We supply welding equipment to fabrication shops, and several customers are waiting for a machine that brings heavy weldments round to the torch. We need a rotary tilting welding positioner with a round table, and want the first ones at work in those shops soon.

1. Volume is 60 a year. The maker is a small machine works that cuts, welds and machines steel. Its largest gear hob is module 6, and it cannot grind gearing.
2. The table is 1200 mm across and carries 2000 kg. The load's centre may lie 300 mm above the face and 200 mm off the axis.
3. It tilts from level to at least 110 degrees, and covers 90 degrees within 60 s, fully loaded.
4. It turns endlessly both ways, at 300 to 600 mm/min along round seams 500 to 1200 mm across. Free play in turning is 1 mm at most at the rim.
5. The level table's face is no higher than 1300 mm. At 90 degrees a part 1500 mm across must still turn.
6. With the table level it stands within 2.0 by 1.8 m. It weighs no more than 2200 kg, lifts by crane and takes M24 floor anchors.
7. Users clamp with M20 bolts in DIN 650 T-slots, and hold rings up to 400 mm tall from the centre.
8. Weld current of 500 A at 50% duty returns through the machine without harming its bearings.
9. Our separate control cabinet supplies two motors (0 to 400 V, 6 to 63 Hz, inverters of 2.2 and 1.5 kW with torque limits), 180 V DC that drops out on a stop, and 24 V for signals. Its leads plug in and cannot be swapped.
10. If power fails, both movements stop and hold. If a limit signal fails, tilting still ends safely.
11. It works among spatter and grinding grit. Greasing and oil changes must not need the table lifted off.

---

**Where the load pulls**

The table's bearing and its drive need room under the face, so the face ends up 240 mm above the tilt axis. The load's centre is then 540 mm from that axis and up to 200 mm to one side. The worst lever is √(540² + 200²) = 576 mm, reached near 70 degrees of tilt rather than at 90. That gives 19.6 kN × 0.576 m = 11.3 kN m. The table adds to this, the drive hung below the box takes some back, and I allow 12 kN m with friction. Turning is worst with the table upright: 19.6 kN × 0.2 m = 3.9 kN m, say 4.

I set the tilt axis 905 mm above the floor, which puts the level face at 1145 mm. The legs are 180 mm high and 900 mm apart inside. An upright part touches them only at a radius of √(725² + 450²) = 853 mm, so one 1500 mm across passes.

A table on a single overhung arm would leave one side open, but one bearing would take the whole moment. I use a box between two trunnions, 1090 mm apart, on a frame with two long legs. The front pads reach 550 mm ahead of the axis, almost under the worst load, and the machine's own weight sits well behind them. The feet are anchored all the same.

**12 kN m from a small worm wheel**

A hydraulic cylinder loses about half of its lever at the ends of a swing beyond 110 degrees, and needs a power pack as well. A worm wheel on the trunnion itself would have to bear 12 kN m. A wheel of handy size, 36 teeth of module 6, is rated at 2 kN m. So a 23-tooth pinion on the wheel's shaft drives a large toothed half-disc on the box. At module 6, the hob's limit, the sector has 162 teeth on the full circle and measures 984 mm over the tips. The ratio is 7.04, and the wheel sees 12,000 / 7.04 / 0.96 = 1775 N m. Its rating allows 13.5 kN m at the tilt axis.

The tooth force is 12,000 / 0.486 = 24.7 kN. Over 50 mm of face that bends a pinion tooth to about 250 MPa (24,700 / (50 × 6 × 0.33)). Sector and pinions are therefore 42CrMo4 with induction-hardened teeth. The pinion overhangs its bearing and leans under load, so two ribs stiffen the wall beside the gearbox. I estimate about 1400 MPa on the flanks against 1860 allowed. The first machine's contact pattern must confirm that.

The motor gives 10.1 N m at 1420 rpm. Through a 17:1 cycloidal reducer, the 36:1 worm and the sector, 4311:1 in all and 0.43 efficient, that makes 18.8 kN m. A 25:1 worm reducer as first stage would be shorter, but at 50 Hz it takes 67 s for 90 degrees, and would meet the 60 s only with the motor above its rated speed. The worm turns the drive through a right angle, so reducer and motor lie along the wall instead of sticking out from it.

The worm's lead angle is 4.8 degrees, too near the friction angle to trust for holding. Spring brakes on both motors hold instead: 12,000 / 4311 = 2.8 N m at the tilt motor, ignoring friction, against 16 N m.

Two roller plungers, pressed by adjustable dogs on the near trunnion, end the stroke at level and at 125 degrees. One degree further, lugs on the box meet rubber buffers sunk in a steel bar, and then the steel. A motor at its torque limit gives 22.5 kN m. With the load's 12 kN m at 350 mm, the stop takes 99 kN.

The trunnion pins are S355, welded all round into 25 mm side plates. In normal work, with the load shifted toward one side, half the box and table and the whole tooth force added straight, a bearing takes at most 46 kN. At the plate, 107 mm away, that is 99 MPa in the 79.7 mm pin; a hit on the end stop raises it to about 220. Welding won't leave the pins in line, so the bearings are spherical. One locates the box and the other floats.

**Turning without a wire to the table**

A shaft with two bearings would need depth below the table, and depth lengthens the tilt lever. A bought slewing ring takes the moment in 82 mm: 19.6 kN × 0.516 m = 10.1 kN m plus the table, against 40 kN m. It also brings its own 92 gear teeth.

The rotation drive uses the same worm gearbox and pinion. That makes 120 sets a year from one pair of casting patterns. A cycloidal reducer and motor in line would end 684 mm from the middle, beyond the frame wall at 535. A small 25:1 worm reducer turns the motor back under the box. It brings the ratio to 3600:1, and its 58 N m at full load is well inside its 135. The axis is rated at 5.5 kN m.

Backlash is 0.24 mm at the ring gear's 276 mm radius and 0.15 mm at the worm wheel's 108 mm, the latter divided by four. At the rim that is 0.7 mm. It holds only if the pinion's centre distance does, so the deck's two pilot bores are milled in one set-up after the box is welded.

Two copper-graphite brushes run on a copper ring under the table. At 500 A each carries 250 A over 8 cm², or 31 A/cm². The return goes on by a 95 mm² lead.

**What the shop makes**

At 60 a year, laser-cut S235 plate and sawn box section suit the frame and the box. The box's two beds are faced after welding, and the trunnion seats are drilled on the welded frame from one jig that spans both. The wall's pilot for the tilt gearbox is milled before welding, so the trunnion shims must make up for any shift. Gearbox housings and covers are sand-cast iron, since a bored, ribbed oil case is awkward to weld. The table is flame-cut and milled all over, with twelve T-slots, centring grooves and an M36 centre rod that stands 542 mm above the face. Worm sets, reducers, motors, bearings and seals are bought.

**Putting it together and keeping it going**

Frame and box are welded, machined and painted. The gearboxes are built on the bench. The sector, slewing ring and rotation drive go on the box. The ring and the rotation gearbox are screwed on lightly at first, and pushed toward each other in their pilots until the backlash is 0.24 mm at most all the way round but nowhere gone. Only then are they screwed tight. The box is then craned onto the frame with its bearing blocks. Shims under the blocks set the sector's backlash. The tilt drive, table, switch and cover follow.

The rotation motor's lead, the weld return and an earth lead hang in loops between frame and box. Signal and motor sockets have 4, 7 and 8 pins, so no plug fits another's place. A lid and a V-ring keep grit off the ring gear, and a hatch behind the box lets it be greased. The rotation gearbox is filled and drained with the table at 90 degrees. Its level plug must stay shut while the table is level.

**Check against the brief**

- Load: met by calculation, 12 kN m of 13.5 in tilt and 4 of 5.5 in turning. The tilt margin is the thinner one: the share of table, drive and friction must still be worked out from the masses, also near 110 degrees, where the drive takes back less.
- Tilt: met, 125 degrees for the 110 asked; 90 degrees takes 46 s of the 60.
- Seam speeds: met. They need 0.08 to 0.38 rpm, and the drive gives 0.05 to 0.5. Motor heating at low speed is to be tested.
- Play: met by calculation, 0.24 × 600 / 276 + 0.15 × 600 / 108 / 4 = 0.73 mm. Left to chance, clearance in the three pilots could bring it to about 1.1 and miss the 1 mm, so the ring gear's backlash is set at assembly. The play at the rim is still to be tested.
- Height and swing: met, 1145 mm against 1300 at most, and about 1700 mm for a part of 1500.
- Floor space: met, about 1770 by 1610 mm within 2000 by 1800.
- Mass: about 1850 kg estimated of the 2200 allowed, to be weighed. Four lugs and four 26 mm anchor holes are provided.
- Clamping: met, with DIN 650 slots of size 22 for M20, and 542 mm of rod for rings of 400 mm.
- Weld return: sized for 500 A. The table isn't insulated from its bearing, so I must measure what strays through the balls. If any does, the adapter has to be insulated from the table, which it isn't in the model.
- Cabinet: met, with 1.5 and 1.1 kW motors on the 2.2 and 1.5 kW inverters, 180 V brakes and a different pin count in each socket.
- Power failure: met by calculation, 2.8 N m at the tilt motor and 4,000 / 3600 = 1.1 N m at the rotation motor, against 16 each. Overtravel: to be tested under load, as the 99 kN at the stop leaves out the momentum of the motor's rotor. Before release that must be worked out for the stop, the pins and the worm wheel. The level dog must be set before the first run.
- Grit: the ring gear is covered, but the sector and its pinion lie open to grit and to hands. They need a guard, which is still to be drawn, and their wear is to be tested. Service with the table on: met by the layout, as even the slewing ring's nipple is reached from below, through the 300 mm bore of its seat.

design.py (build123d, millimetres) builds the pieces and their assembly, and ends with product, the parts list, where each made piece names the folder of its shop programs. Its other words: bodies: what moves as one, the first standing still; joins: how the copies of a body hold; joints: a tree, each at 0 in the pose drawn; holds_by: the pair that keeps a setting, or hand, or load; couples: gears, screws, belts and cables; followers: pushed along until they touch; cables: drawn only; order: each copy with the way it comes from, and how far; show: about six seconds of the product at work; stands: false if it is held, hung or bolted down; mounted: what a wall, door or bench holds; yearly: how many are made in a year; spec: the ratings, loads, sizes and flows of such a product; turn: leaves its place by turning; drives: what moves each axis; tools: tool points with their payload; unit: two parts of one bought reducer or screw. Part 1 of 4:

FILE: design.py
"""Two-axis welding positioner for 2 t: a welded frame, a tilting box and a turning table."""

import math
from functools import cache

from build123d import *


# ---------------------------------------------------------------- axes
AXIS_Z = 905  # the tilt axis above the floor
TILT_POSE = 2
TILT_MOST = 125
TABLE_POSE = 16

# ---------------------------------------------------------------- frame
PAD_L, PAD_W, PAD_T, PAD_R = 235, 170, 20, 12
PAD_X = (-1032, -378, 433)  # rear, middle, front
ANCHOR_D, ANCHOR_X = 26, 89
LEVELLING_AT = (ANCHOR_X, -60)  # M12, for a jacking screw
LEG_W, LEG_H, LEG_WALL, LEG_R = 120, 160, 8, 10
LEG_Y = 510
REAR_X, NOSE_X, TOE_X = -1095, 243, 485
NOSE_ANGLE = 17.5
CAP_GAP = 0.5  # a plate that closes a leg or the hood lies against one wall, and has this gap to the others
CAP_R = 3
VENT_D = 8
LEG_TOP = PAD_T + LEG_H
CROSS_X = (REAR_X + LEG_W / 2, -385)
CROSS_L = 2 * LEG_Y - LEG_W
WALL_Y, WALL_T, WALL_TOP = 555, 20, 890
WALL_IN = WALL_Y - WALL_T
THROAT_X, THROAT_Z = -335, 265  # where the raked edge starts
WEB_T, WEB_H = 10, 180
WALL_RIB_T, WALL_RIB_H, TALL_RIB_H = 20, 50, 80  # a rib on each side of the tilt gearbox keeps its pinion square to the sector
WALL_RIB_TOP, TALL_RIB_X = 775, -628
WALL_RIB_L = WALL_RIB_TOP - LEG_TOP - WEB_H
REAR_WALL_X, REAR_T, REAR_LIP, REAR_BEND = REAR_X + LEG_R, 6, 65, 12
COVER_T, COVER_FRONT_X = 3, -590
NOTCH_X, NOTCH_Y = -728, (-170, 440)
COVER_SCREW_X = (-1055, -630)
COVER_SCREWS = [(x, side * (WALL_Y - WALL_T / 2)) for side in (-1, 1) for x in COVER_SCREW_X] + [(COVER_SCREW_X[0], 0)]
LUG_T, LUG_R = 25, (25, 45)  # at the lower and the upper corner
LUG_W, LUG_OUT, LUG_EYE, LUG_EYE_AT = 140, (102, 140), (78, 52), (12, 75)
LEG_LUG_W, LEG_LUG_OUT, LEG_LUG_EYE_D, LEG_LUG_EYE_AT = 124, (88, 112), 48, (5, 52)
WALL_LUG, LEG_LUG = (-940, 795), (180, LEG_TOP - LEG_R - LEG_LUG_W / 2)

# ---------------------------------------------------------------- trunnions: u runs down the seat, v square to it
SEAT_SLOPE = 30
SEAT_L, SEAT_W, SEAT_T = 270, 70, 25
BLOCK_L, BLOCK_W, BLOCK_R, BLOCK_DROP, BLOCK_FOOT = 240, 60, 64, 85, 34
BLOCK_BOLT_U, BLOCK_SPOT_D, BLOCK_SPOT = 95, 40, 2
BLOCK_Y = WALL_Y - WALL_T / 2
BLOCK_SHIM_T = 1  # chosen from 0.5 to 2 at assembly: it levels the tilt axis and sets the sector's backlash
SEAT_DROP = BLOCK_DROP + BLOCK_SHIM_T
DOWEL_D, DOWEL_L, DOWEL_HOLE = 25, 40, 22  # takes the end stop's thrust along the seat
# GE 60 ES-2RS, which lets the welded pins lean 6 degrees: bore, outside, widths inside and outside, sphere. The near one locates the box, the far one floats
TRUNNION_BEARING = (60, 90, 44, 36, 80)
JOURNAL_D, BLOCK_BORE = TRUNNION_BEARING[:2]
COLLAR_D, COLLAR_GAP, ABUTMENT_D = 85, 6, 66
CIRCLIP_T, CIRCLIP_W, CIRCLIP_GROOVE_D, CIRCLIP_SLOT = 3, 7.6, 93.5, 3.15  # DIN 472, 90 x 3
NIPPLE_V, NIPPLE_THREAD = -12, 9
PIN_END_Y = 570
PIN_SPIGOT_D, PIN_BEVEL = 80, 20  # the pin is welded all round from the plate's inner face and ground flush, before the box is put together

# ---------------------------------------------------------------- limit switch and its cam, by distance from the middle plane
CAM_R, CAM_T, CAM_Y = 70, 4, 616
CAM_HUB_Y, CAM_HUB_RECESS = BLOCK_Y + TRUNNION_BEARING[2] / 2, 4  # the hub clamps the near bearing on its pin
CAM_SCREW_PITCH, CAM_SCREW_ANGLE, CAM_THREAD = 18, 30, 15
CAM_SLOT_R, CAM_SLOTS = 59, ((196, 287), (307, 399))
DOG_ANGLES, LEVEL_DOG_SET = (25.5, 207), 250  # the dog for full tilt trips at 125 degrees; the dog for level stands unset, and trips at level once it is slid along its slot
DOG_W, DOG_T, DOG_IN, DOG_TIP, DOG_SPREAD = 36, 8, 48, 103, 11
DOG_RAMP, DOG_CORNER_R = 20, 4  # the level dog meets its plunger with this flank, within 30 degrees of the stroke
DOG_SLEEVE_L = 16  # sets the level dog into the second plunger's track
SWITCH_U, SWITCH_V = 28, (-207, -150, -118)  # bottom, shoulder, head
SWITCH_W, SWITCH_H, SWITCH_HEAD_H = 58, 46, 38
SWITCH_PLATE, SWITCH_PLATE_T, SWITCH_PLATE_V = (110, 96), 4, -160
SWITCH_PAD, SWITCH_PAD_T = (108, 88), 25
SWITCH_PLATE_SCREWS = [(side * 42, 25) for side in (-1, 1)]
SWITCH_SCREWS = [(side * 16, 30) for side in (-1, 1)]
SWITCH_LEAD_AT, SWITCH_LEAD_D = (0, -22), 12
PLUNGER_V, PLUNGER_D, ROLLER_D, PLUNGER_STROKE = -102, 10, 12, 5  # a dog presses 3.3 at most
PLUNGER_Y = (CAM_Y - DOG_T / 2, CAM_Y - DOG_SLEEVE_L - DOG_T / 2)

# ---------------------------------------------------------------- end stops on the far side
STOP_BAR, STOP_L, STOP_LUG_H = 80, 120, 55  # square bar; it bears the stalled drive and the load's own weight together
STOP_R, STOP_ANGLE, STOP_SPARE = 350, 226, 1
STOP_RIB_BELOW, STOP_RIB_GAP = 100, 5  # a rib along the bracket spreads its moment over the wall; the lugs pass inside it
EAR_FRONT_X, EAR_REAR_X, EAR_REAR_Z = 410, -390, (-105, -240)  # the far side plate reaches out to carry the lugs
BUFFER_D, BUFFER_H, BUFFER_STUD, BUFFER_AT = 30, 20, 20, 59
BUFFER_BORE_D, BUFFER_SUNK = 38, 15  # the rubber gives a quarter and has room to bulge, then steel meets steel

# ---------------------------------------------------------------- tilting box, from the tilt axis
BOX_X, BOX_Y, BOX_TOP, BOX_BOTTOM, SIDE_T = 300, 438, 107, -220, 25
BOX_IN = BOX_Y - SIDE_T
DECK_Z, DECK_T, DECK_BORE = -42, 25, 320
DECK_TOP = DECK_Z + DECK_T
DECK_FACING, RING_BED_D, GEARBOX_BED_D = 1.5, 414, 376  # both beds are faced in the welded box
DECK_DRAIN_D, DECK_DRAINS = 9, [(x, side * 340) for x in (-230, 230) for side in (-1, 1)]  # they also hold the box down on the mill
END_T, SKIRT_Z = 12, -100
WINDOW_W, WINDOW_TOP = 190, 92  # lets the pinion reach the ring gear
HOOD_X, HOOD_TOP, HOOD_T, HOOD_BEND = -570, 98, 4, 5
HATCH, HATCH_OPENING, HATCH_Z, HATCH_T = (280, 104), (236, 76), 38, 3  # in the hood's end, to clean and grease the pinion and the ring gear
HATCH_SCREWS = [(sy * 130, HATCH_Z + sz * 36) for sy in (-1, 1) for sz in (-1, 1)]
LID_T, LID_HOLE, LID_SCREW_Y = 3, 540, 300
LID_SCREWS = [(sx * (BOX_X - END_T / 2), sy * LID_SCREW_Y) for sx in (-1, 1) for sy in (-1, 1)]
CHOCK_L, CHOCK_H, CHOCK_T, CHOCK_X = 60, 45, 30, 235

# ---------------------------------------------------------------- spur gears
MODULE = 6  # the hob's largest, for the sector too
PRESSURE_ANGLE = 20
SECTOR_TEETH, PINION_TEETH, RING_TEETH = 162, 23, 92
BACKLASH = {SECTOR_TEETH: 0.3, PINION_TEETH: 0.12, RING_TEETH: 0.12}  # off each gear's teeth: the ring gear's mesh has 0.04 modules
SECTOR_R, PINION_R = (MODULE * (teeth + 2) / 2 for teeth in (SECTOR_TEETH, PINION_TEETH))
# The sector is of tempered plate, 300 HB; the teeth that the pinion reaches are induction hardened.
SECTOR_W, SECTOR_RECESS, SECTOR_RIM_R, SECTOR_EDGE = 50, 10, 432, -10
SECTOR_SCREWS = [(side * x, z) for side in (-1, 1) for x in (140, 240) for z in (-65, -185)]
TILT_CENTRES, TILT_PINION_ANGLE = MODULE * (SECTOR_TEETH + PINION_TEETH) / 2, 209.5
TURN_CENTRES = MODULE * (RING_TEETH + PINION_TEETH) / 2

# ---------------------------------------------------------------- worm gearbox: z along the wheel shaft, from the mounting face
MOUNT_R, MOUNT_T, MOUNT_BOLT_R, MOUNT_BOSS_D, MOUNT_GRIP = 185, 25, 160, 36, 27
NECK_R, NECK_RIBS, RIB_T, NECK_RIB_L = 122, 8, 14, 75
BARREL_R, BARREL_END_R, BARREL_Z, CAST_WALL = 168, 156, (-157, -312), 12
MESH_Z, WORM_OFFSET = -228, 144.5
TUBE_R, TUBE_END_R, TUBE_BORE = 60, 68, 49
CAP_FACE, GLAND_FACE, INPUT_FACE = -162, 196, 214  # along the worm, from the mesh
INPUT_R, INPUT_T, INPUT_BOLT_R, INPUT_THREAD, INPUT_RECESS_D = 133, 26, 115, 17, 150
COVER_BORE, COVER_BOLT_R, COVER_RING_T = 250, 141, 36
PLUG_BOSS_D = 30
PLUG_WASHER = {12: (12.2, 16, 1.5), 16: (16.2, 20, 1.5)}  # DIN 7603 A
FILLER_Y, DRAIN_Y = -BARREL_R - 6, WORM_OFFSET + TUBE_R + 8
BREATHER_Z, BREATHER_THREAD = -125, 9  # on the neck, where it stands above the oil at every tilt of either gearbox
JACK_BORE_D, JACK_BORE = 16, 8  # M8 holes in both flanges hold the casting on the mill, and later jack it off its pilots
MOUNT_JACK_R, INPUT_JACK_R = 173.5, 118
CASE_T, CASE_LIP, CASE_SPIGOT = 15, 4, 8  # the ribbed cover
CASE_HUB_R, CASE_HUB_Z, CASE_NOSE_R, CASE_NOSE_Z, CASE_BOSS_R = 78, -350, 38, -360, 14
CASE_PAD_R, CASE_PAD_Z = 11, -361.5
# inside the gearbox
WORM_PITCH_D, WHEEL_TEETH, WHEEL_W, WHEEL_HUB_L, WHEEL_HUB_D = 72, 36, 56, 96, 120
WHEEL_R, WHEEL_THROAT_R, WORM_BACKLASH = 117, WORM_PITCH_D / 2 - MODULE, 0.15  # the throated wheel touches the worm in lines across its whole face
LEAD_ANGLE = math.degrees(math.asin(MODULE / WORM_PITCH_D))  # too near the friction angle to lock for certain: the motors' brakes hold the load
WORM_LEAD = round(math.pi * MODULE / math.cos(math.radians(LEAD_ANGLE)), 3)
WHEEL_PITCH_R = WORM_LEAD * WHEEL_TEETH / (2 * math.pi)
WORM_TIP_R, WORM_ROOT_R, WORM_ROOT_W, WORM_L = WORM_PITCH_D / 2 + MODULE, WORM_PITCH_D / 2 - 1.2 * MODULE, 4.4, 120
WORM_BODY_D, WORM_STUB_D, WORM_END = 52, 35, 280
WORM_BEARING = (40, 90, 25.25, 23, 20, 13, 15, 11.8)  # 30308: bore, outside, widths in all, inside and outside, cone angle, rollers, their size
SHAFT_BEARING = (70, 125, 26.25, 24, 21, 16, 20, 12.9)  # 30214
WORM_SEAL, SHAFT_SEAL = (40, 62, 7), (70, 90, 10)
GREASE_RING_T = 0.3  # keeps the output bearing's grease in, where it stands above the oil
SEAT_FIT, WHEEL_FIT, PINION_FIT = 0.025, 0.06, 0.07  # m6 under the bearings, r6 under the wheel; s6 under the pinion, which is shrunk on and holds 4000 N m without its key
SPIGOT_PLAY, PILOT_PLAY, SHIM_T = 0.05, 0.15, 0.5  # f7 on the small spigots, e8 on the large
LIP_PRESS, SEAL_PRESS = 0.8, 0.15  # a side: a seal on its shaft, and in its bore
WORM_CAP_T, WORM_CAP_SPIGOT, WORM_CAP_BOLT_R, WORM_SEAT_DEEP = 10, 10, 56, 42
OUTPUT_CAP_D, OUTPUT_CAP_T, OUTPUT_CAP_SPIGOT, OUTPUT_CAP_BOLT_R, OUTPUT_SEAT_DEEP = 190, 18, 8, 78, 42
CASE_SEAT_Z = -332
SHAFT_BODY_D, WHEEL_SEAT_D, PINION_SEAT_D = 88, 80, 65
UNDERCUT_R, UNDERCUT_DEEP, UNDERCUT_W, UNDERCUT_ANGLE = 4, 0.5, 7, 15  # DIN 509 E, at the wheel shaft's shoulder behind the output bearing
BACKING_L, BACKING_CHAMFER = 10, 3.5  # the bearing spacer, which bridges the undercut
PINION_Z, PINION_W, PINION_HUB_D = (30, 130), 60, 100
RETAINER_D, RETAINER_T, RETAINER_SUNK, RETAINER_BOLT_R = 82, 8, 14, 16
# keys to DIN 6885: width, height, length, depth in the shaft, depth in the hub
WHEEL_KEY, PINION_KEY, WORM_KEY = (22, 14, 90, 9, 5.4), (18, 11, 80, 7, 4.4), (10, 8, 50, 5, 3.3)
KEY_FIT = 0.02  # P9 in the shaft
WORM_KEY_Z = WORM_END - 32
PINION_KEY_Z = (PINION_Z[0] + PINION_Z[1] - RETAINER_SUNK) / 2
WORM_BACKS = (CAP_FACE + WORM_CAP_SPIGOT, GLAND_FACE - WORM_CAP_SPIGOT)  # the backs of the outer rings
WHEEL_HUB_Z = (MESH_Z - WHEEL_HUB_L / 2, MESH_Z + WHEEL_HUB_L / 2)

# ---------------------------------------------------------------- bought reducers and motors: z from the gearbox's input flange
REDUCER_FLANGE_T, REDUCER_SPIGOT = 20, 4
CYCLO_R, CYCLO_BOLT_R, CYCLO_Z = 116, 101, (113, 125, 165)  # flange, pin ring, motor
CYCLO_PINS, CYCLO_PIN_R, CYCLO_PIN_D, CYCLO_THROW = 18, 78, 12, 2.5
CYCLO_RATIO = CYCLO_PINS - 1
CYCLO_STUD_Z, CYCLO_STUD_L = 89, 110
CYCLO_PAD_R, CYCLO_PAD_W = 114, 38  # for its filler plug
DISC_T, DISC_Z, DISC_BORE, DRIVE_PIN_R, DRIVE_PIN_D = 14, (128, 146), 65, 50, 16
HOLLOW_BEARING, PILOT_BEARING = (55, 90, 18), (15, 35, 11)  # 6011 and 6202
CARRIER_BEARING_Z = (14, 88)
SMALL_RATIO, SMALL_Z, SMALL_OFFSET, SMALL_FACE = 25, 112, 63, 120  # the rotation's first worm stage
SMALL_BEARING, SMALL_BEARING_Z, SMALL_WORM_BEARING_X = (35, 62, 14), (66, 140), (-68, 54)
MOTOR_FLANGE_T, MOTOR_BACK, MOTOR_SHIELD_T = 23, -185, 20
MOTOR_CORE_R, MOTOR_BODY_R, MOTOR_FIN_R, MOTOR_ROTOR_R = 66, 72, 87, 40
MOTOR_SHAFT_D, MOTOR_BEARING, MOTOR_BEARING_Z = 24, (25, 52, 15), (-19, -202)  # 6205
MOTOR_B14_BOLT_R = 57.5  # IEC 90 B14: spigot 95, four M8 on 115
TERMINAL_Z, TERMINAL_TOP, MOTOR_GLAND_Y, MOTOR_GLAND_OUT = -90, 130, 100, 74
MOTOR_RPM, TURN_TOP_RPM = 1420, 1800  # at 50 Hz, and at 63 Hz
COWL_END, FAN_Z = -305, -285

# ---------------------------------------------------------------- table and slewing ring
TABLE_D, TABLE_T, TABLE_Z, TABLE_CHAMFER = 1200, 65, 240, 1.5
TABLE_UNDER = TABLE_Z - TABLE_T
SLOTS, SLOT_W, SLOT_BASE_W, SLOT_BASE_H, SLOT_DEEP = 12, 22, 37, 16, 38  # DIN 650 size 22, for M20
SLOT_START, SLOT_ENTRY_D = 128, 40
GROOVE_RADII, GROOVE_DEEP = range(180, 600, 60), 1.5
TABLE_SCREW_R, TABLE_SCREW_ANGLE, TABLE_BORE_D, TABLE_BORE = 225, 15, 33, 24
ROD_D, ROD_PITCH, ROD_L = 36, 4, 630
ROD_NUT, ROD_BELOW = (55, 18), 26  # the lock nut under the table: across flats, high
# under the table
SPACER_D, SPACER_BORE, SPACER_H, SPACER_SPIGOT = 410, 300, 41.5, 5
RING_Z, RING_H, RING_STEP, RING_FACE = DECK_TOP - DECK_FACING + SPACER_H, 72, 10, 50
RING_BORE, RACE_R, RACE_GAP, BALL_D, BALLS, RING_SEAL_T = 330, 212, 3, 22, 48, 4
RING_BOLTS, INNER_BOLT_R, OUTER_BOLT_R, OUTER_BOLT_ANGLE = 18, 184, 242, 5
ADAPTER_D, ADAPTER_BORE, ADAPTER_SPIGOT_D, ADAPTER_PILOT_D, ADAPTER_SPIGOT, ADAPTER_SUNK = 530, 400, 440, 520, 4, 3
ADAPTER_Z = RING_Z + RING_H + RING_STEP
ADAPTER_H = TABLE_UNDER + ADAPTER_SUNK - ADAPTER_Z
ADAPTER_GRIP, ADAPTER_BORE_D, ADAPTER_THREAD = 45, 26, 32
V_RING_W, V_RING_H = 15, 20  # on the adapter, with its lip on the lid: keeps grit off the ring gear

# ---------------------------------------------------------------- weld return and wiring
TRACK_R, TRACK_W, TRACK_T, TRACK_SCREW_R, TRACK_SCREWS = 340, 50, 6, 323, 12
TRACK_SEGMENTS, TRACK_GAP = 3, 0.1  # degrees at each joint
BRUSH_Y, BRUSH_D, BRUSH_L = 125, 32, 50  # 31 A a square centimetre
HOLDER_OUT, HOLDER_W, HOLDER_Z, HOLDER_FLOOR = 45, 70, (70, 150), 10
HOLDER_SCREW_Y, HOLDER_SCREW_Z, PIGTAIL_D = 24, 88, 13
SPRING_WIRE, SPRING_D, SPRING_FREE, SPRING_COILS = 2, 22, 55, 7
SPRING_L = TABLE_UNDER - TRACK_T - BRUSH_L - HOLDER_Z[0] - HOLDER_FLOOR
STANDOFF_H, JUNCTION_T = 36, 16
# tubular lugs: section, bolt, palm's width and thickness, barrel's outside, bore and end
CRIMPS = {"Pigtail lug": (50, 10, 20, 3, 14, 10, 42), "Return lug": (95, 10, 25, 3, 17, 13.5, 48), "Earth lug": (6, 8, 14, 1.5, 6.5, 3.8, 24)}
FLANGE_BOLTS = {"Terminal bolt": (10, 16), "Earth bolt": (8, 12)}
TERMINALS = ((36, 0), (-36, 180), (0, 270))  # place along the junction bar, and the way the lug points
SOCKET_D, SOCKET_Z = 28, 214
SOCKET_Y = {"limit": -480, "tilt": -420, "weld": -340, "turn": -260}
SOCKET_PINS = {"limit": 4, "tilt": 7, "weld": 1, "turn": 8}  # no plug fits another's socket
CABLE_D = {"limit": 7, "tilt": 12, "weld": 18, "turn": 12, "earth": 5, "pigtail": 10}
FRAME_EARTHS, EARTH_CLIP_Y, DECK_EARTH = ((-1003.5, -195), (-1003.5, -60)), -120, (-50, -205)
GROMMET_L, GROMMET_LIP = 10, (17, 2)
WALL_GLAND = (-1000, 330)
LIMIT_CLIPS = ((-330, 802), (-800, 802))
DECK_CLIPS = {"turn": (15, -235), "weld": (100, -235), "earth": (-38.5, -262)}
FLOOR_CLIP_X, CLIP_T = -992, 2

# ---------------------------------------------------------------- standard screws
PITCH = {5: 0.8, 6: 1, 8: 1.25, 10: 1.5, 12: 1.75, 16: 2, 20: 2.5}
CLEAR = {5: 5.5, 6: 6.6, 8: 9, 10: 11, 12: 13.5, 16: 17.5, 20: 22}
TAP_DRILL = {5: 4.2, 6: 5, 8: 6.8, 10: 8.5, 12: 10.2, 16: 14, 20: 17.5}
CAP_HEAD = {5: (8.5, 4), 6: (10, 5), 8: (13, 6), 10: (16, 8), 16: (24, 14), 20: (30, 17)}  # across, key
HEX_HEAD = {6: (10, 4), 8: (13, 5.3), 10: (16, 6.4), 12: (18, 7.5), 16: (24, 10), 20: (30, 12.5)}  # across flats, high
WASHER = {8: (8.4, 16, 1.6), 16: (17, 30, 3), 20: (21, 37, 3)}
SPRING_WASHER = {6: (6.1, 11.8, 1.6), 16: (16.2, 27.4, 3.5), 20: (20.2, 33.6, 4)}
THREAD_DEEP = {5: 12, 6: 13, 8: 18, 10: 21, 12: 24}  # of blind holes
LEAD_IN = 1

UP = (Align.CENTER, Align.CENTER, Align.MIN)
DOWN = (Align.CENTER, Align.CENTER, Align.MAX)
FROM_BASE = (Align.CENTER, Align.MIN)
CUT = Mode.SUBTRACT
FLIP = Rot(180, 0, 0)


# ================================================================ shared geometry
def polar(radius, angle):
    return radius * math.cos(math.radians(angle)), radius * math.sin(math.radians(angle))


def ring_of(radius, count, start=0):
    return [polar(radius, start + 360 * k / count) for k in range(count)]


def frame(origin, x_dir, z_dir):
    return Location(Plane(origin, x_dir, z_dir))


def on_seat(u, v):
    """x and z of a point that is given along the trunnion seat and square to it."""
    (ux, uz), (vx, vz) = polar(u, -SEAT_SLOPE), polar(v, 90 - SEAT_SLOPE)
    return ux + vx, AXIS_Z + uz + vz


def half_section(points, plane=Plane.XZ):
    """A profile of (radius, height) points, for a revolve."""
    with BuildSketch(plane) as section:
        Polygon(*points, align=None)
    return section.sketch


def holes(points, d, deep, on=Plane.XY):
    """Plain holes that go down from a plane."""
    with Locations(on), Locations(*points):
        Cylinder(d / 2, deep, align=DOWN, mode=CUT)


def tapped(points, d, on=Plane.XY, deep=None):
    """Blind threads that go down from a plane, with the drill's run-out under them."""
    deep = deep or THREAD_DEEP[d]
    holes(points, d, deep, on)
    holes(points, TAP_DRILL[d], deep + 2 * PITCH[d], on)


def lead_in(d, on, at=(0, 0)):
    """The chamfer at the mouth of a bore."""
    with Locations(on), Locations(at):
        Cone(d / 2 - LEAD_IN, d / 2 + LEAD_IN, 2 * LEAD_IN, align=DOWN, mode=CUT)


def top(z):
    return Plane.XY.offset(z)


def under(z):
    """A face that looks down; its y runs against the piece's."""
    return Plane((0, 0, z), (1, 0, 0), (0, 0, -1))


def tooth_gap(teeth):
    """The gap that the hob leaves about +X: involute flanks, and the fillets that its tip rolls out."""
    pressure, pitch_r, corner = math.radians(PRESSURE_ANGLE), MODULE * teeth / 2, 0.2 * MODULE
    half, deep = math.pi * MODULE / 4 + BACKLASH[teeth] / 2, 1.25 * MODULE - corner
    beside = half - deep * math.tan(pressure) - corner / math.cos(pressure)
    fillet_points = []
    for normal in (math.pi / 2, 1.15, 0.8, 0.55, 0.42, pressure):
        run = deep / math.tan(normal)
        across, high = run + corner * math.cos(normal), pitch_r - deep - corner * math.sin(normal)
        fillet_points.append(polar(math.hypot(across, high), math.degrees(math.atan2(across, high) - (run - beside) / pitch_r)))
    start, flank = math.hypot(*fillet_points[-1]), [fillet_points[-1]]
    for share in (0.1, 0.25, 0.5, 0.75, 1):
        radius = start + share * (pitch_r + MODULE + 0.5 - start)
        roll = math.acos(pitch_r * math.cos(pressure) / radius)
        flank.append(polar(radius, math.degrees(half / pitch_r + math.tan(roll) - roll - math.tan(pressure) + pressure)))
    with BuildSketch() as gap:
        with BuildLine():
            Spline(*fillet_points)
            Spline(*flank)
            mirror(about=Plane.XZ)
            for x, y in (fillet_points[0], flank[-1]):
                Line((x, y), (x, -y))
        make_face()
    return gap.sketch


def gear_outline(teeth):
    gap = tooth_gap(teeth)
    with BuildSketch() as outline:
        Circle(MODULE * teeth / 2 + MODULE)
        with PolarLocations(0, teeth):
            add(gap, mode=CUT)
    return outline.sketch


def hub_keyway(bore, key, low, high):
    with Locations((0, 0, low)):
        Box(bore / 2 + key[4], key[0], high - low, align=(Align.MIN, Align.CENTER, Align.MIN), mode=CUT)


def shaft_keyway(d, key, z):
    with BuildSketch(Plane((d / 2 - key[3], 0, z), (0, 0, 1), (1, 0, 0))) as slot:
        SlotOverall(key[2], key[0] - KEY_FIT)
    extrude(slot.sketch, key[1], mode=CUT)


# ================================================================ frame
NOSE_DROP = math.tan(math.radians(NOSE_ANGLE))
CAP_W = LEG_W - 2 * (LEG_WALL + CAP_GAP)
NOSE_PLATE_X = NOSE_X + LEG_WALL / NOSE_DROP
NOSE_PLATE_L = round((TOE_X - NOSE_PLATE_X) / math.cos(math.radians(NOSE_ANGLE)))
TOE_CAP_H = math.floor(LEG_H - 2 * LEG_WALL - CAP_GAP - (TOE_X - NOSE_X) * NOSE_DROP)
SEAT_UNDER = -SEAT_DROP - SEAT_T
WALL_OUTLINE = [(REAR_X, LEG_TOP), (THROAT_X, LEG_TOP), (THROAT_X, THROAT_Z), on_seat(BLOCK_L / 2, SEAT_UNDER),
                on_seat((on_seat(0, SEAT_UNDER)[1] - WALL_TOP) / math.sin(math.radians(SEAT_SLOPE)), SEAT_UNDER), (REAR_X, WALL_TOP)]
WALL_EDGE = Plane((0, WALL_TOP, WALL_T / 2), (1, 0, 0), (0, 1, 0))
TILT_PINION = (polar(TILT_CENTRES, TILT_PINION_ANGLE)[0], AXIS_Z + polar(TILT_CENTRES, TILT_PINION_ANGLE)[1])
MOUNT_BOLTS = ring_of(MOUNT_BOLT_R, 4, 45)
WALL_BOLTS = [(TILT_PINION[0] + x, TILT_PINION[1] + y) for x, y in MOUNT_BOLTS]
WALL_LEAD = on_seat(SWITCH_U, SWITCH_PLATE_V + SWITCH_LEAD_AT[1])


def clip_reach(cable):
    """From a P-clip's screw to the middle of its cable."""
    return CABLE_D[cable] / 2 + 9


FLOOR_CLIPS = [(FLOOR_CLIP_X - CROSS_X[0], SOCKET_Y[cable] + clip_reach(cable)) for cable in ("turn", "weld")] + [(FLOOR_CLIP_X - CROSS_X[0], EARTH_CLIP_Y)]
FLOOR_EARTHS = [(x - CROSS_X[0], y) for x, y in FRAME_EARTHS]


@cache
def make_middle_pad():
    with BuildPart() as pad:
        with BuildSketch():
            RectangleRounded(PAD_L, PAD_W, PAD_R)
        extrude(amount=PAD_T)
    return pad.part


@cache
def make_anchor_pad():
    with BuildPart() as pad:
        add(make_middle_pad())
        holes([(ANCHOR_X, 0)], ANCHOR_D, PAD_T, top(PAD_T))
        holes([LEVELLING_AT], 12, PAD_T, top(PAD_T))
    return pad.part


def box_section(plane):
    with BuildSketch(plane) as section:
        RectangleRounded(LEG_W, LEG_H, LEG_R)
        RectangleRounded(LEG_W - 2 * LEG_WALL, LEG_H - 2 * LEG_WALL, LEG_R - LEG_WALL, mode=CUT)
    return section.sketch


@cache
def make_leg():
    with BuildPart() as leg:
        extrude(box_section(Plane.YZ.offset(REAR_X)), TOE_X - REAR_X)
        with BuildSketch(Plane.XZ):
            Polygon((NOSE_X, LEG_H / 2), (TOE_X, LEG_H / 2 - (TOE_X - NOSE_X) * NOSE_DROP), (TOE_X, LEG_H / 2), align=None)
        extrude(amount=LEG_W, both=True, mode=CUT)
    return leg.part


def closing_plate(length):
    with BuildPart() as plate:
        with BuildSketch():
            RectangleRounded(length, CAP_W, CAP_R, align=(Align.MIN, Align.CENTER))
        extrude(amount=LEG_WALL)
    return plate.part


@cache
def make_nose_plate():
    return closing_plate(NOSE_PLATE_L)


@cache
def make_toe_cap():
    return closing_plate(TOE_CAP_H)


@cache
def make_heel_cap():
    with BuildPart() as cap:
        add(closing_plate(LEG_H - 2 * LEG_WALL - CAP_GAP))
        holes([(2 * VENT_D, 0)], VENT_D, LEG_WALL, top(LEG_WALL))
    return cap.part


@cache
def make_front_cross_member():
    with BuildPart() as member:
        extrude(box_section(Plane.XZ), CROSS_L / 2, both=True)
        holes([(0, 0)], VENT_D, 2 * LEG_WALL, under(-LEG_H / 2))
    return member.part


@cache
def make_rear_cross_member():
    with BuildPart() as member:
        add(make_front_cross_member())
        holes(FLOOR_CLIPS, 6, 2 * LEG_WALL, top(LEG_H / 2))
        holes(FLOOR_EARTHS, 8, 2 * LEG_WALL, top(LEG_H / 2))
    return member.part


@cache
def make_far_wall():
    with BuildPart() as wall:
        with BuildSketch():
            Polygon(*WALL_OUTLINE, align=None)
        extrude(amount=WALL_T)
        tapped([(x, 0) for x in COVER_SCREW_X], 6, WALL_EDGE)
    return wall.part


@cache
def make_near_wall():
    with BuildPart() as wall:
        add(make_far_wall())
        holes([TILT_PINION], OUTPUT_CAP_D, WALL_T, top(WALL_T))
        lead_in(OUTPUT_CAP_D, top(WALL_T), TILT_PINION)
        holes(WALL_BOLTS, 16, WALL_T, top(WALL_T))
        holes([WALL_GLAND], 20, WALL_T, top(WALL_T))  # M20 x 1.5 for the motor's lead
        holes([WALL_LEAD], SWITCH_LEAD_D, WALL_T, top(WALL_T))
        tapped([(x, -z) for x, z in LIMIT_CLIPS], 6, under(0))
    return wall.part


@cache
def make_front_web():
    with BuildPart() as web:
        Box(2 * WALL_IN, WEB_H, WEB_T, align=(Align.CENTER, Align.MIN, Align.MIN))
    return web.part


def flat_rib(long, high):
    with BuildPart() as rib:
        Box(long, high, WALL_RIB_T, align=(Align.MIN, Align.MIN, Align.CENTER))
    return rib.part


@cache
def make_wall_rib():
    return flat_rib(WALL_RIB_L, WALL_RIB_H)


@cache
def make_tall_wall_rib():
    return flat_rib(WALL_RIB_TOP - LEG_TOP, TALL_RIB_H)


@cache
def make_rear_wall():
    """Stands on the rear cross member; its lip carries the cover."""
    high = WALL_TOP - LEG_TOP
    with BuildPart() as wall:
        with BuildSketch(Plane.YZ) as section:
            Polygon((0, 0), (high, 0), (high, REAR_LIP), (high - REAR_T, REAR_LIP), (high - REAR_T, REAR_T), (0, REAR_T), align=None)
            fillet(section.vertices().sort_by_distance((high, 0))[0], REAR_BEND + REAR_T)
            fillet(section.vertices().sort_by_distance((high - REAR_T, REAR_T))[0], REAR_BEND)
        extrude(amount=WALL_IN, both=True)
        holes([(y, SOCKET_Z - LEG_TOP) for y in SOCKET_Y.values()], SOCKET_D + 0.5, REAR_T, top(REAR_T))
        holes([(0, 0)], 6, REAR_T, Plane((0, high, COVER_SCREW_X[0] - REAR_WALL_X), (1, 0, 0), (0, 1, 0)))
    return wall.part


@cache
def make_top_cover():
    near, far = NOTCH_Y
    with BuildPart() as cover:
        with BuildSketch():
            Polygon((REAR_X, -WALL_Y), (COVER_FRONT_X, -WALL_Y), (COVER_FRONT_X, near), (NOTCH_X, near), (NOTCH_X, far),
                    (COVER_FRONT_X, far), (COVER_FRONT_X, WALL_Y), (REAR_X, WALL_Y), align=None)
        extrude(amount=COVER_T)
        holes(COVER_SCREWS, 8, COVER_T, top(COVER_T))
    return cover.part


def lug_outline(wide, out):
    corners = [(-wide / 2, out[0]), (wide / 2, out[1])]
    with BuildSketch() as outline:
        Polygon((-wide / 2, 0), (wide / 2, 0), *reversed(corners), align=None)
        for corner, radius in zip(corners, LUG_R):
            fillet(outline.vertices().sort_by_distance(corner)[0], radius)
    return outline.sketch


@cache
def make_lifting_lug():
    with BuildPart() as lug:
        extrude(lug_outline(LUG_W, LUG_OUT), LUG_T / 2, both=True)
        with BuildSketch(), Locations(LUG_EYE_AT):
            SlotOverall(*LUG_EYE)
        extrude(amount=LUG_T, both=True, mode=CUT)
    return lug.part


@cache
def make_leg_lug():
    with BuildPart() as lug:
        extrude(lug_outline(LEG_LUG_W, LEG_LUG_OUT), LUG_T / 2, both=True)
        holes([LEG_LUG_EYE_AT], LEG_LUG_EYE_D, LUG_T, top(LUG_T / 2))
    return lug.part


BLOCK_BOLTS = [(side * BLOCK_BOLT_U, 0) for side in (-1, 1)]


@cache
def make_trunnion_seat():
    with BuildPart() as seat:
        Box(SEAT_L, SEAT_W, SEAT_T, align=DOWN)
        holes(BLOCK_BOLTS, 20, SEAT_T)
        holes([(0, 0)], DOWEL_D, SEAT_T)
    return seat.part


@cache
def make_stop_lug():
    with BuildPart() as lug:
        Box(STOP_BAR, STOP_LUG_H, STOP_BAR, align=(Align.CENTER, Align.MIN, Align.CENTER))
    return lug.part


@cache
def make_stop_bracket():
    with BuildPart() as bracket:
        Box(STOP_BAR, STOP_BAR, STOP_L, align=(Align.CENTER, Align.MIN, Align.CENTER))
        for end, at in ((top(STOP_L / 2), (0, BUFFER_AT)), (under(-STOP_L / 2), (0, -BUFFER_AT))):
            holes([at], BUFFER_BORE_D, BUFFER_SUNK, end)
            tapped([at], 8, end.offset(-BUFFER_SUNK), BUFFER_STUD + 2)
    return bracket.part


# ================================================================ trunnions
BLOCK_SOLE = Plane((0, -BLOCK_DROP, 0), (1, 0, 0), (0, -1, 0))
BLOCK_SHOULDER = Plane((0, BLOCK_FOOT - BLOCK_DROP, 0), (1, 0, 0), (0, 1, 0))
BLOCK_FLANK = Plane((BLOCK_R, NIPPLE_V, 0), (0, 1, 0), (1, 0, 0))
COLLAR_L = BLOCK_Y - BLOCK_W / 2 - COLLAR_GAP - BOX_Y
ABUTMENT_L = BLOCK_Y - TRUNNION_BEARING[2] / 2 - BOX_Y
CIRCLIP_Z = (TRUNNION_BEARING[3] + CIRCLIP_SLOT) / 2  # the middle of each groove
PIN_L = PIN_END_Y - BOX_Y
CAM_SCREWS = [polar(k * CAM_SCREW_PITCH, CAM_SCREW_ANGLE) for k in (-1, 0, 1)]


def block_outline():
    with BuildSketch() as outline:
        Circle(BLOCK_R)
        with Locations((0, -BLOCK_DROP)):
            Rectangle(2 * BLOCK_R, BLOCK_DROP, align=FROM_BASE)
            Rectangle(BLOCK_L, BLOCK_FOOT, align=FROM_BASE)
        fillet([v for v in outline.vertices() if abs(abs(v.X) - BLOCK_R) < 0.1 and v.Y < -1], 8)
    return outline.sketch


@cache
def make_trunnion_block():
    with BuildPart() as block:
        extrude(block_outline(), BLOCK_W / 2, both=True)
        holes([(0, 0)], BLOCK_BORE, BLOCK_W, top(BLOCK_W / 2))
        lead_in(BLOCK_BORE, top(BLOCK_W / 2))
        lead_in(BLOCK_BORE, under(-BLOCK_W / 2))
        with Locations((0, 0, CIRCLIP_Z), (0, 0, -CIRCLIP_Z)):
            Cylinder(CIRCLIP_GROOVE_D / 2, CIRCLIP_SLOT, mode=CUT)
        holes(BLOCK_BOLTS, CLEAR[20], BLOCK_FOOT, BLOCK_SOLE)
        holes(BLOCK_BOLTS, BLOCK_SPOT_D, BLOCK_SPOT, BLOCK_SHOULDER)
        holes([(0, 0)], DOWEL_D, DOWEL_HOLE, BLOCK_SOLE)
        holes([(0, 0)], 10, NIPPLE_THREAD, BLOCK_FLANK)  # M10 x 1
        holes([(0, 0)], 9, BLOCK_R, BLOCK_FLANK)
    return block.part


@cache
def make_trunnion_shim():
    with BuildPart() as shim:
        Box(BLOCK_L, BLOCK_W, BLOCK_SHIM_T, align=UP)
        holes(BLOCK_BOLTS, CLEAR[20], BLOCK_SHIM_T, top(BLOCK_SHIM_T))
        holes([(0, 0)], DOWEL_D + 1, BLOCK_SHIM_T, top(BLOCK_SHIM_T))
    return shim.part


PIN_SPIGOT_R, COLLAR_R, JOURNAL_R = PIN_SPIGOT_D / 2 - 0.15, COLLAR_D / 2 - 0.05, (JOURNAL_D + SEAT_FIT) / 2
PIN_OUTSIDE = [(PIN_SPIGOT_R - PIN_BEVEL, -SIDE_T), (PIN_SPIGOT_R, PIN_BEVEL - SIDE_T), (PIN_SPIGOT_R, 0), (COLLAR_R, 0), (COLLAR_R, COLLAR_L - 1), (COLLAR_R - 1, COLLAR_L),
               (ABUTMENT_D / 2 + 2, COLLAR_L), (ABUTMENT_D / 2, COLLAR_L + 2), (ABUTMENT_D / 2, ABUTMENT_L), (JOURNAL_R, ABUTMENT_L), (JOURNAL_R, PIN_L - 1), (JOURNAL_R - 1, PIN_L)]


@cache
def make_trunnion_pin():
    with BuildPart() as pin:
        revolve(half_section([(0, -SIDE_T), *PIN_OUTSIDE, (0, PIN_L)]), Axis.Z)
        tapped(CAM_SCREWS, 6, top(PIN_L), CAM_THREAD)
    return pin.part


# ================================================================ cam and limit switch
CAM_HUB_L = CAM_Y - CAM_HUB_Y
DOG_SCREWS = [polar(CAM_SLOT_R, side * DOG_SPREAD) for side in (-1, 1)]
CAM_HUB_OUTSIDE = [(ABUTMENT_D / 2 - 0.3, 0), (ABUTMENT_D / 2, 0.3), (ABUTMENT_D / 2, CAM_HUB_L - 0.5), (ABUTMENT_D / 2 - 0.5, CAM_HUB_L)]
CAM_HUB_INSIDE = [(0, CAM_HUB_RECESS), (JOURNAL_D / 2 + 0.1, CAM_HUB_RECESS), (JOURNAL_D / 2 + 0.1, 0.3), (JOURNAL_D / 2 + 0.4, 0)]


@cache
def make_cam_hub():
    with BuildPart() as hub:
        revolve(half_section([*CAM_HUB_INSIDE, *CAM_HUB_OUTSIDE, (0, CAM_HUB_L)]), Axis.Z)
        holes(CAM_SCREWS, CLEAR[6], CAM_HUB_L, top(CAM_HUB_L))
    return hub.part


@cache
def make_cam_disc():
    with BuildPart() as disc:
        with BuildSketch():
            Circle(CAM_R)
            for start, end in CAM_SLOTS:
                SlotArc(Edge.make_three_point_arc(*(polar(CAM_SLOT_R, a) for a in (start, (start + end) / 2, end))), CLEAR[6], mode=CUT)
        extrude(amount=CAM_T)
        holes(CAM_SCREWS, CLEAR[6], CAM_T, top(CAM_T))
    return disc.part


@cache
def make_cam_dog():
    """A round nose, which runs out on one side into a straight ramp."""
    nose, half = Vector(DOG_TIP - DOG_W / 2, 0), DOG_W / 2
    crest = nose + polar(half, DOG_RAMP)
    corner = (crest.X - (half - crest.Y) * math.tan(math.radians(DOG_RAMP)), half)
    with BuildPart() as dog:
        with BuildSketch() as outline:
            with BuildLine():
                Polyline(crest, corner, (DOG_IN, half), (DOG_IN, -half), (nose.X, -half))
                CenterArc(nose, half, -90, 90 + DOG_RAMP)
            make_face()
            fillet(outline.vertices().sort_by_distance(corner)[0], DOG_CORNER_R)
        extrude(amount=-DOG_T)
        holes(DOG_SCREWS, 6, DOG_T)
    return dog.part


@cache
def make_switch_pad():
    with BuildPart() as pad:
        Box(*SWITCH_PAD, SWITCH_PAD_T, align=DOWN)
        tapped(SWITCH_PLATE_SCREWS, 6)
        tapped(SWITCH_SCREWS, 5)
        holes([SWITCH_LEAD_AT], SWITCH_LEAD_D, SWITCH_PAD_T)
    return pad.part


@cache
def make_switch_plate():
    with BuildPart() as plate:
        with BuildSketch():
            RectangleRounded(*SWITCH_PLATE, 2)
        extrude(amount=SWITCH_PLATE_T)
        holes(SWITCH_PLATE_SCREWS, CLEAR[6], SWITCH_PLATE_T, top(SWITCH_PLATE_T))
        holes(SWITCH_SCREWS, CLEAR[5], SWITCH_PLATE_T, top(SWITCH_PLATE_T))
        holes([SWITCH_LEAD_AT], SWITCH_LEAD_D, SWITCH_PLATE_T, top(SWITCH_PLATE_T))
    return plate.part


SWITCH_Y = WALL_Y + SWITCH_PAD_T + SWITCH_PLATE_T


@cache
def make_limit_switch():
    """A die-cast case for two roller plungers, with a lid and a label field; the lead leaves at the back."""
    bottom, shoulder, head = (v - SWITCH_PLATE_V for v in SWITCH_V)
    with BuildPart() as case:
        with BuildSketch(), Locations((0, bottom)):
            RectangleRounded(SWITCH_W, shoulder - bottom, 3, align=FROM_BASE)
        extrude(amount=SWITCH_H)
        chamfer(case.edges().group_by(Axis.Z)[-1], 2)
        with BuildSketch(), Locations((0, shoulder - 5)):
            RectangleRounded(SWITCH_W - 10, head - shoulder + 5, 4, align=FROM_BASE)
        extrude(amount=SWITCH_HEAD_H)
        with Locations((0, shoulder - 5, 0)):
            Box(18, head - shoulder + 5, SWITCH_H - 3, align=(Align.CENTER, Align.MIN, Align.MIN))
        with Locations((0, (bottom + shoulder) / 2 + 4, SWITCH_H)):
            Box(38, 20, 0.6, align=DOWN, mode=CUT)
        with BuildSketch(top(SWITCH_HEAD_H)), Locations((0, (bottom + head) / 2)):  # the lid's seam
            Rectangle(2 * SWITCH_W, 2 * (head - bottom))
            RectangleRounded(SWITCH_W - 1, head - bottom - 1, 3, mode=CUT)
        extrude(amount=0.6, mode=CUT)
        holes(SWITCH_SCREWS, CLEAR[5], SWITCH_HEAD_H, top(SWITCH_HEAD_H))
        holes([(0, SWITCH_Y - y) for y in PLUNGER_Y], PLUNGER_D + 0.06, 16 + PLUNGER_STROKE, Plane((0, head, 0), (1, 0, 0), (0, 1, 0)))
        holes([(0, -SWITCH_LEAD_AT[1])], 9, 10, under(0))
    return case.part


@cache
def make_switch_plunger():
    with BuildPart() as plunger:
        Cylinder(ROLLER_D / 2, 5)
        with Locations(Plane.XZ.offset(4)):
            Cylinder(PLUNGER_D / 2, PLUNGER_V - SWITCH_V[2] + 12, align=UP)
    return plunger.part


# ================================================================ tilting box
INNER_BOLTS = ring_of(INNER_BOLT_R, RING_BOLTS, 10)
TURN_PINION = (-TURN_CENTRES, 0)
DECK_BOLTS = [(x - TURN_CENTRES, y) for x, y in MOUNT_BOLTS]
HOLDER_SCREWS = [(side * BRUSH_Y + k * HOLDER_SCREW_Y, HOLDER_SCREW_Z) for side in (-1, 1) for k in (-1, 1)]
END_EDGE = Plane((0, BOX_TOP, END_T / 2), (1, 0, 0), (0, 1, 0))
END_SCREWS = [(side * LID_SCREW_Y, 0) for side in (-1, 1)]


def side_plate(outline):
    with BuildPart() as plate:
        with BuildSketch():
            Polygon(*outline, align=None)
        extrude(amount=SIDE_T)
        holes([(0, 0)], PIN_SPIGOT_D, SIDE_T, top(SIDE_T))
    return plate.part


@cache
def make_far_side_plate():
    high, low = EAR_REAR_Z
    rear_ear = [(-BOX_X, high), (EAR_REAR_X, high), (EAR_REAR_X, low), (-BOX_X + 40, low), (-BOX_X + 60, BOX_BOTTOM)]
    front_ear = [(BOX_X, SKIRT_Z), (EAR_FRONT_X, 0), (EAR_FRONT_X, BOX_TOP)]
    return side_plate([(-BOX_X, BOX_TOP), *rear_ear, (BOX_X, BOX_BOTTOM), *front_ear])


@cache
def make_near_side_plate():
    with BuildPart() as plate:
        add(side_plate([(-BOX_X, BOX_TOP), (-BOX_X, BOX_BOTTOM), (BOX_X, BOX_BOTTOM), (BOX_X, BOX_TOP)]))
        holes(SECTOR_SCREWS, 16, SIDE_T, top(SIDE_T))
    return plate.part


@cache
def make_deck():
    """Carries the slewing ring above and the rotation gearbox below."""
    with BuildPart() as deck:
        with Locations((HOOD_X + HOOD_T, 0)):
            Box(BOX_X - END_T - HOOD_X - HOOD_T, 2 * BOX_IN, DECK_T, align=(Align.MIN, Align.CENTER, Align.MIN))
        for centre, bed, pilot, face in (((0, 0), RING_BED_D, DECK_BORE, top(DECK_T)), (TURN_PINION, GEARBOX_BED_D, OUTPUT_CAP_D, under(0))):
            holes([centre], bed, DECK_FACING, face)
            holes([centre], pilot, DECK_T, face)
            lead_in(pilot, face.offset(-DECK_FACING), centre)
        holes(DECK_DRAINS, DECK_DRAIN_D, DECK_T, top(DECK_T))
        holes(INNER_BOLTS + DECK_BOLTS, 16, DECK_T, top(DECK_T))
        tapped([(x, -y) for x, y in DECK_CLIPS.values()], 6, under(0))
        tapped([(DECK_EARTH[0], -DECK_EARTH[1])], 8, under(0))
    return deck.part


@cache
def make_front_plate():
    with BuildPart() as plate:
        with Locations((0, SKIRT_Z)):
            Box(2 * BOX_IN, BOX_TOP - SKIRT_Z, END_T, align=(Align.CENTER, Align.MIN, Align.MIN))
        holes(HOLDER_SCREWS, 8, END_T, top(END_T))
        holes([(0, 0)], 10, END_T, top(END_T))
        tapped(END_SCREWS, 6, END_EDGE)
    return plate.part


@cache
def make_bulkhead():
    with BuildPart() as plate:
        with BuildSketch() as outline:
            with Locations((0, DECK_TOP)):
                Rectangle(2 * BOX_IN, BOX_TOP - DECK_TOP, align=FROM_BASE)
                Rectangle(WINDOW_W, WINDOW_TOP - DECK_TOP, align=FROM_BASE, mode=CUT)
            fillet(outline.vertices().group_by(Axis.Y)[1], 20)
        extrude(amount=END_T)
        tapped(END_SCREWS, 6, END_EDGE)
    return plate.part


def hood_outline(grow, plane=Plane.XY):
    with BuildSketch(plane) as outline:
        with Locations((0, SKIRT_Z)):
            Rectangle(2 * (BOX_IN + grow), HOOD_TOP - HOOD_T + grow - SKIRT_Z, align=FROM_BASE)
        fillet(outline.vertices().group_by(Axis.Y)[-1], HOOD_BEND + grow)
    return outline.sketch


@cache
def make_hood():
    """Covers the rotation pinion behind the box."""
    with BuildPart() as hood:
        extrude(hood_outline(HOOD_T, Plane.YZ.offset(HOOD_X)), -BOX_X - HOOD_X)
        extrude(hood_outline(0, Plane.YZ.offset(HOOD_X)), -BOX_X - HOOD_X, mode=CUT)
    return hood.part

@cache
def make_hood_end():
    with BuildPart() as end:
        extrude(hood_outline(-CAP_GAP), HOOD_T)
        with BuildSketch(), Locations((0, HATCH_Z)):
            RectangleRounded(*HATCH_OPENING, 10)
        extrude(amount=HOOD_T, mode=CUT)
        holes(HATCH_SCREWS, 5, HOOD_T, top(HOOD_T))
    return end.part


@cache
def make_hatch():
    with BuildPart() as hatch:
        with BuildSketch(), Locations((0, HATCH_Z)):
            RectangleRounded(*HATCH, 6)
        extrude(amount=HATCH_T)
        holes(HATCH_SCREWS, CLEAR[5], HATCH_T, top(HATCH_T))
    return hatch.part


@cache
def make_box_lid():
    with BuildPart() as lid:
        Box(2 * BOX_X, 2 * BOX_Y, LID_T, align=UP)
        holes([(0, 0)], LID_HOLE, LID_T, top(LID_T))
        holes(LID_SCREWS, CLEAR[6], LID_T, top(LID_T))
    return lid.part


@cache
def make_sector_chock():
    """Welded against the sector's straight edge, to take its torque off the screws."""
    with BuildPart() as chock:
        Box(CHOCK_L, CHOCK_H, CHOCK_T, align=(Align.CENTER, Align.MIN, Align.MIN))
    return chock.part


@cache
def make_sector():
    with BuildPart() as sector:
        extrude(gear_outline(SECTOR_TEETH), SECTOR_W)
        split(bisect_by=Plane.XZ.offset(-SECTOR_EDGE))
        for face, floor in ((0, SECTOR_RECESS), (SECTOR_W, SECTOR_W - SECTOR_RECESS)):
            revolve(half_section([(0, face), (SECTOR_RIM_R, face), (SECTOR_RIM_R - SECTOR_RECESS, floor), (0, floor)]), Axis.Z, mode=CUT)
        holes([(0, 0)], COLLAR_D, SECTOR_W, top(SECTOR_W))
        holes(SECTOR_SCREWS, CLEAR[16], SECTOR_W, top(SECTOR_W))
    return sector.part


# ================================================================ worm gearbox, one for each axis
WORM_PLANE = Plane((0, WORM_OFFSET, MESH_Z), (0, 1, 0), (-1, 0, 0))  # z along the worm, toward its input
WORM_SECTION = Plane(WORM_PLANE.origin, (0, 1, 0), (0, 0, 1))
WORM_AXIS = Axis(WORM_PLANE.origin, WORM_PLANE.z_dir)
CAP_END = Plane(WORM_PLANE.offset(CAP_FACE).origin, (0, 1, 0), (1, 0, 0))
FILLER = Plane((0, FILLER_Y, MESH_Z), (1, 0, 0), (0, -1, 0))
DRAIN = Plane((0, DRAIN_Y, MESH_Z), (1, 0, 0), (0, 1, 0))
BREATHER = Plane((0, -NECK_R, BREATHER_Z), (1, 0, 0), (0, -1, 0))
COVER_BOLTS = ring_of(COVER_BOLT_R, 8)
INPUT_BOLTS = ring_of(INPUT_BOLT_R, 6)
WORM_CAP_BOLTS = ring_of(WORM_CAP_BOLT_R, 6)
OUTPUT_CAP_BOLTS = ring_of(OUTPUT_CAP_BOLT_R, 6)
RETAINER_BOLTS = ring_of(RETAINER_BOLT_R, 2, 90)
MOUNT_JACKS = [polar(MOUNT_JACK_R, angle) for angle in (0, 180, 258, 282)]
INPUT_JACKS = [polar(INPUT_JACK_R, angle) for angle in (-90, -30, 30, 90)]
PLUG_THREAD = 26


def rounded_section(points, radius, plane=Plane.XZ):
    """A half section with a radius at each corner that is marked by a third value."""
    with BuildSketch(plane) as section:
        Polygon(*[p[:2] for p in points], align=None)
        for corner in (p for p in points if len(p) > 2):
            fillet(section.vertices().sort_by_distance(corner[:2])[0], corner[2] or radius)
    return section.sketch


def housing_body(stock=0):
    """The outside of the casting, with stock on the faces that are cut."""
    near, far = BARREL_Z
    inner_face = INPUT_FACE - INPUT_T
    with BuildPart() as body:
        revolve(rounded_section([(0, stock), (MOUNT_R - 0.5, stock), (MOUNT_R, -MOUNT_T, 4), (NECK_R, -MOUNT_T, 0), (NECK_R, near, 0), (BARREL_R - 3, near, 22),
                                 (BARREL_R, MESH_Z), (BARREL_R - 2, far + 18, 30), (BARREL_END_R, far), (0, far)], 8), Axis.Z)
        if stock:
            with Locations(under(far)):
                Cone(BARREL_END_R, BARREL_END_R - 1, stock, align=UP)
        revolve(rounded_section([(0, CAP_FACE - stock), (TUBE_END_R, CAP_FACE - stock), (TUBE_END_R, CAP_FACE + 34, 0), (TUBE_R, CAP_FACE + 48, 0), (TUBE_R, inner_face - 60, 0),
                                 (TUBE_END_R, inner_face - 40, 0), (TUBE_END_R, inner_face, 0), (INPUT_R, inner_face, 3), (INPUT_R, INPUT_FACE + stock), (0, INPUT_FACE + stock)], 8, WORM_SECTION), WORM_AXIS)
        for k in range(NECK_RIBS):
            with BuildSketch(Plane.XZ.rotated((0, 0, 360 * (k + 0.5) / NECK_RIBS))):
                Polygon((NECK_R - 5, 1 - MOUNT_T), (MOUNT_R - 10, 1 - MOUNT_T), (MOUNT_R - 10, -MOUNT_T - 4), (NECK_R - 5, -MOUNT_T - NECK_RIB_L), align=None)
            extrude(amount=RIB_T / 2, both=True)
        for y, z in ring_of(1, 4, 45):
            with BuildSketch(Plane(WORM_PLANE.origin, (0, y, z), (0, -z, y))):
                Polygon((TUBE_END_R - 5, inner_face + 1), (INPUT_R - 8, inner_face + 1), (INPUT_R - 8, inner_face - 3), (TUBE_END_R - 5, inner_face - 38), align=None)
            extrude(amount=5, both=True)
        with Locations(FILLER.offset(stock), DRAIN.offset(stock)):
            Cylinder(PLUG_BOSS_D / 2, 14 + stock, align=DOWN)
        with Locations(top(1 - MOUNT_T)), Locations(*MOUNT_BOLTS):
            Cylinder(MOUNT_BOSS_D / 2, MOUNT_GRIP - MOUNT_T + 1 + stock, align=DOWN)
    return body.part


def housing_room(stock=0):
    """The oil room, and the openings that lead into it."""
    near, far = BARREL_Z
    shaft_r, worm_r, cover_r = SHAFT_BEARING[1] / 2 - stock, WORM_BEARING[1] / 2 - stock, COVER_BORE / 2 - stock
    neck, barrel = NECK_R - CAST_WALL, BARREL_R - CAST_WALL - 2
    with BuildPart() as room:
        revolve(rounded_section([(0, stock), (shaft_r, stock), (shaft_r, -OUTPUT_SEAT_DEEP), (neck, -OUTPUT_SEAT_DEEP, 0), (neck, near - CAST_WALL, 0), (barrel, near - CAST_WALL, 12),
                                 (barrel, far + COVER_RING_T, 0), (cover_r, far + COVER_RING_T), (cover_r, far - stock), (0, far - stock)], 8), Axis.Z)
        low, high = CAP_FACE + WORM_SEAT_DEEP - stock, GLAND_FACE - WORM_SEAT_DEEP + stock
        revolve(half_section([(0, CAP_FACE - stock), (worm_r, CAP_FACE - stock), (worm_r, low), (TUBE_BORE, low + TUBE_BORE - worm_r), (TUBE_BORE, high - TUBE_BORE + worm_r),
                              (worm_r, high), (worm_r, INPUT_FACE + stock), (0, INPUT_FACE + stock)], WORM_SECTION), WORM_AXIS)
    return room.part


@cache
def make_gearbox_housing():
    with BuildPart() as housing:
        add(housing_body())
        add(housing_room(), mode=CUT)
        holes([(0, 0)], INPUT_RECESS_D, INPUT_FACE - GLAND_FACE, WORM_PLANE.offset(INPUT_FACE))
        for d, face in ((SHAFT_BEARING[1], Plane.XY), (COVER_BORE, under(BARREL_Z[1])), (WORM_BEARING[1], CAP_END), (WORM_BEARING[1], WORM_PLANE.offset(GLAND_FACE)), (INPUT_RECESS_D, WORM_PLANE.offset(INPUT_FACE))):
            lead_in(d, face)
        holes(MOUNT_BOLTS, CLEAR[16], MOUNT_GRIP)
        tapped(OUTPUT_CAP_BOLTS, 10)
        tapped(COVER_BOLTS, 12, under(BARREL_Z[1]))
        tapped(WORM_CAP_BOLTS, 8, CAP_END)
        tapped(WORM_CAP_BOLTS, 8, WORM_PLANE.offset(GLAND_FACE))
        tapped(INPUT_BOLTS, 10, WORM_PLANE.offset(INPUT_FACE), INPUT_THREAD)
        for jacks, face, thick in ((MOUNT_JACKS, Plane.XY, MOUNT_T), (INPUT_JACKS, WORM_PLANE.offset(INPUT_FACE), INPUT_T)):
            holes(jacks, 8, thick + 1, face)
            holes(jacks, JACK_BORE_D, JACK_BORE, face)
            with Locations(face.offset(-JACK_BORE)), Locations(*jacks):
                Cone(0, JACK_BORE_D / 2, 0.3 * JACK_BORE_D, align=DOWN, mode=CUT)
        for port in (FILLER, DRAIN):
            holes([(0, 0)], 16, PLUG_THREAD, port)  # M16 x 1.5
        holes([(0, 0)], 10, CAST_WALL + 1, BREATHER)  # M10 x 1
    return housing.part


CASE_Z = BARREL_Z[1]
CASE_BOLT_Z = CASE_Z - CASE_T - CASE_LIP
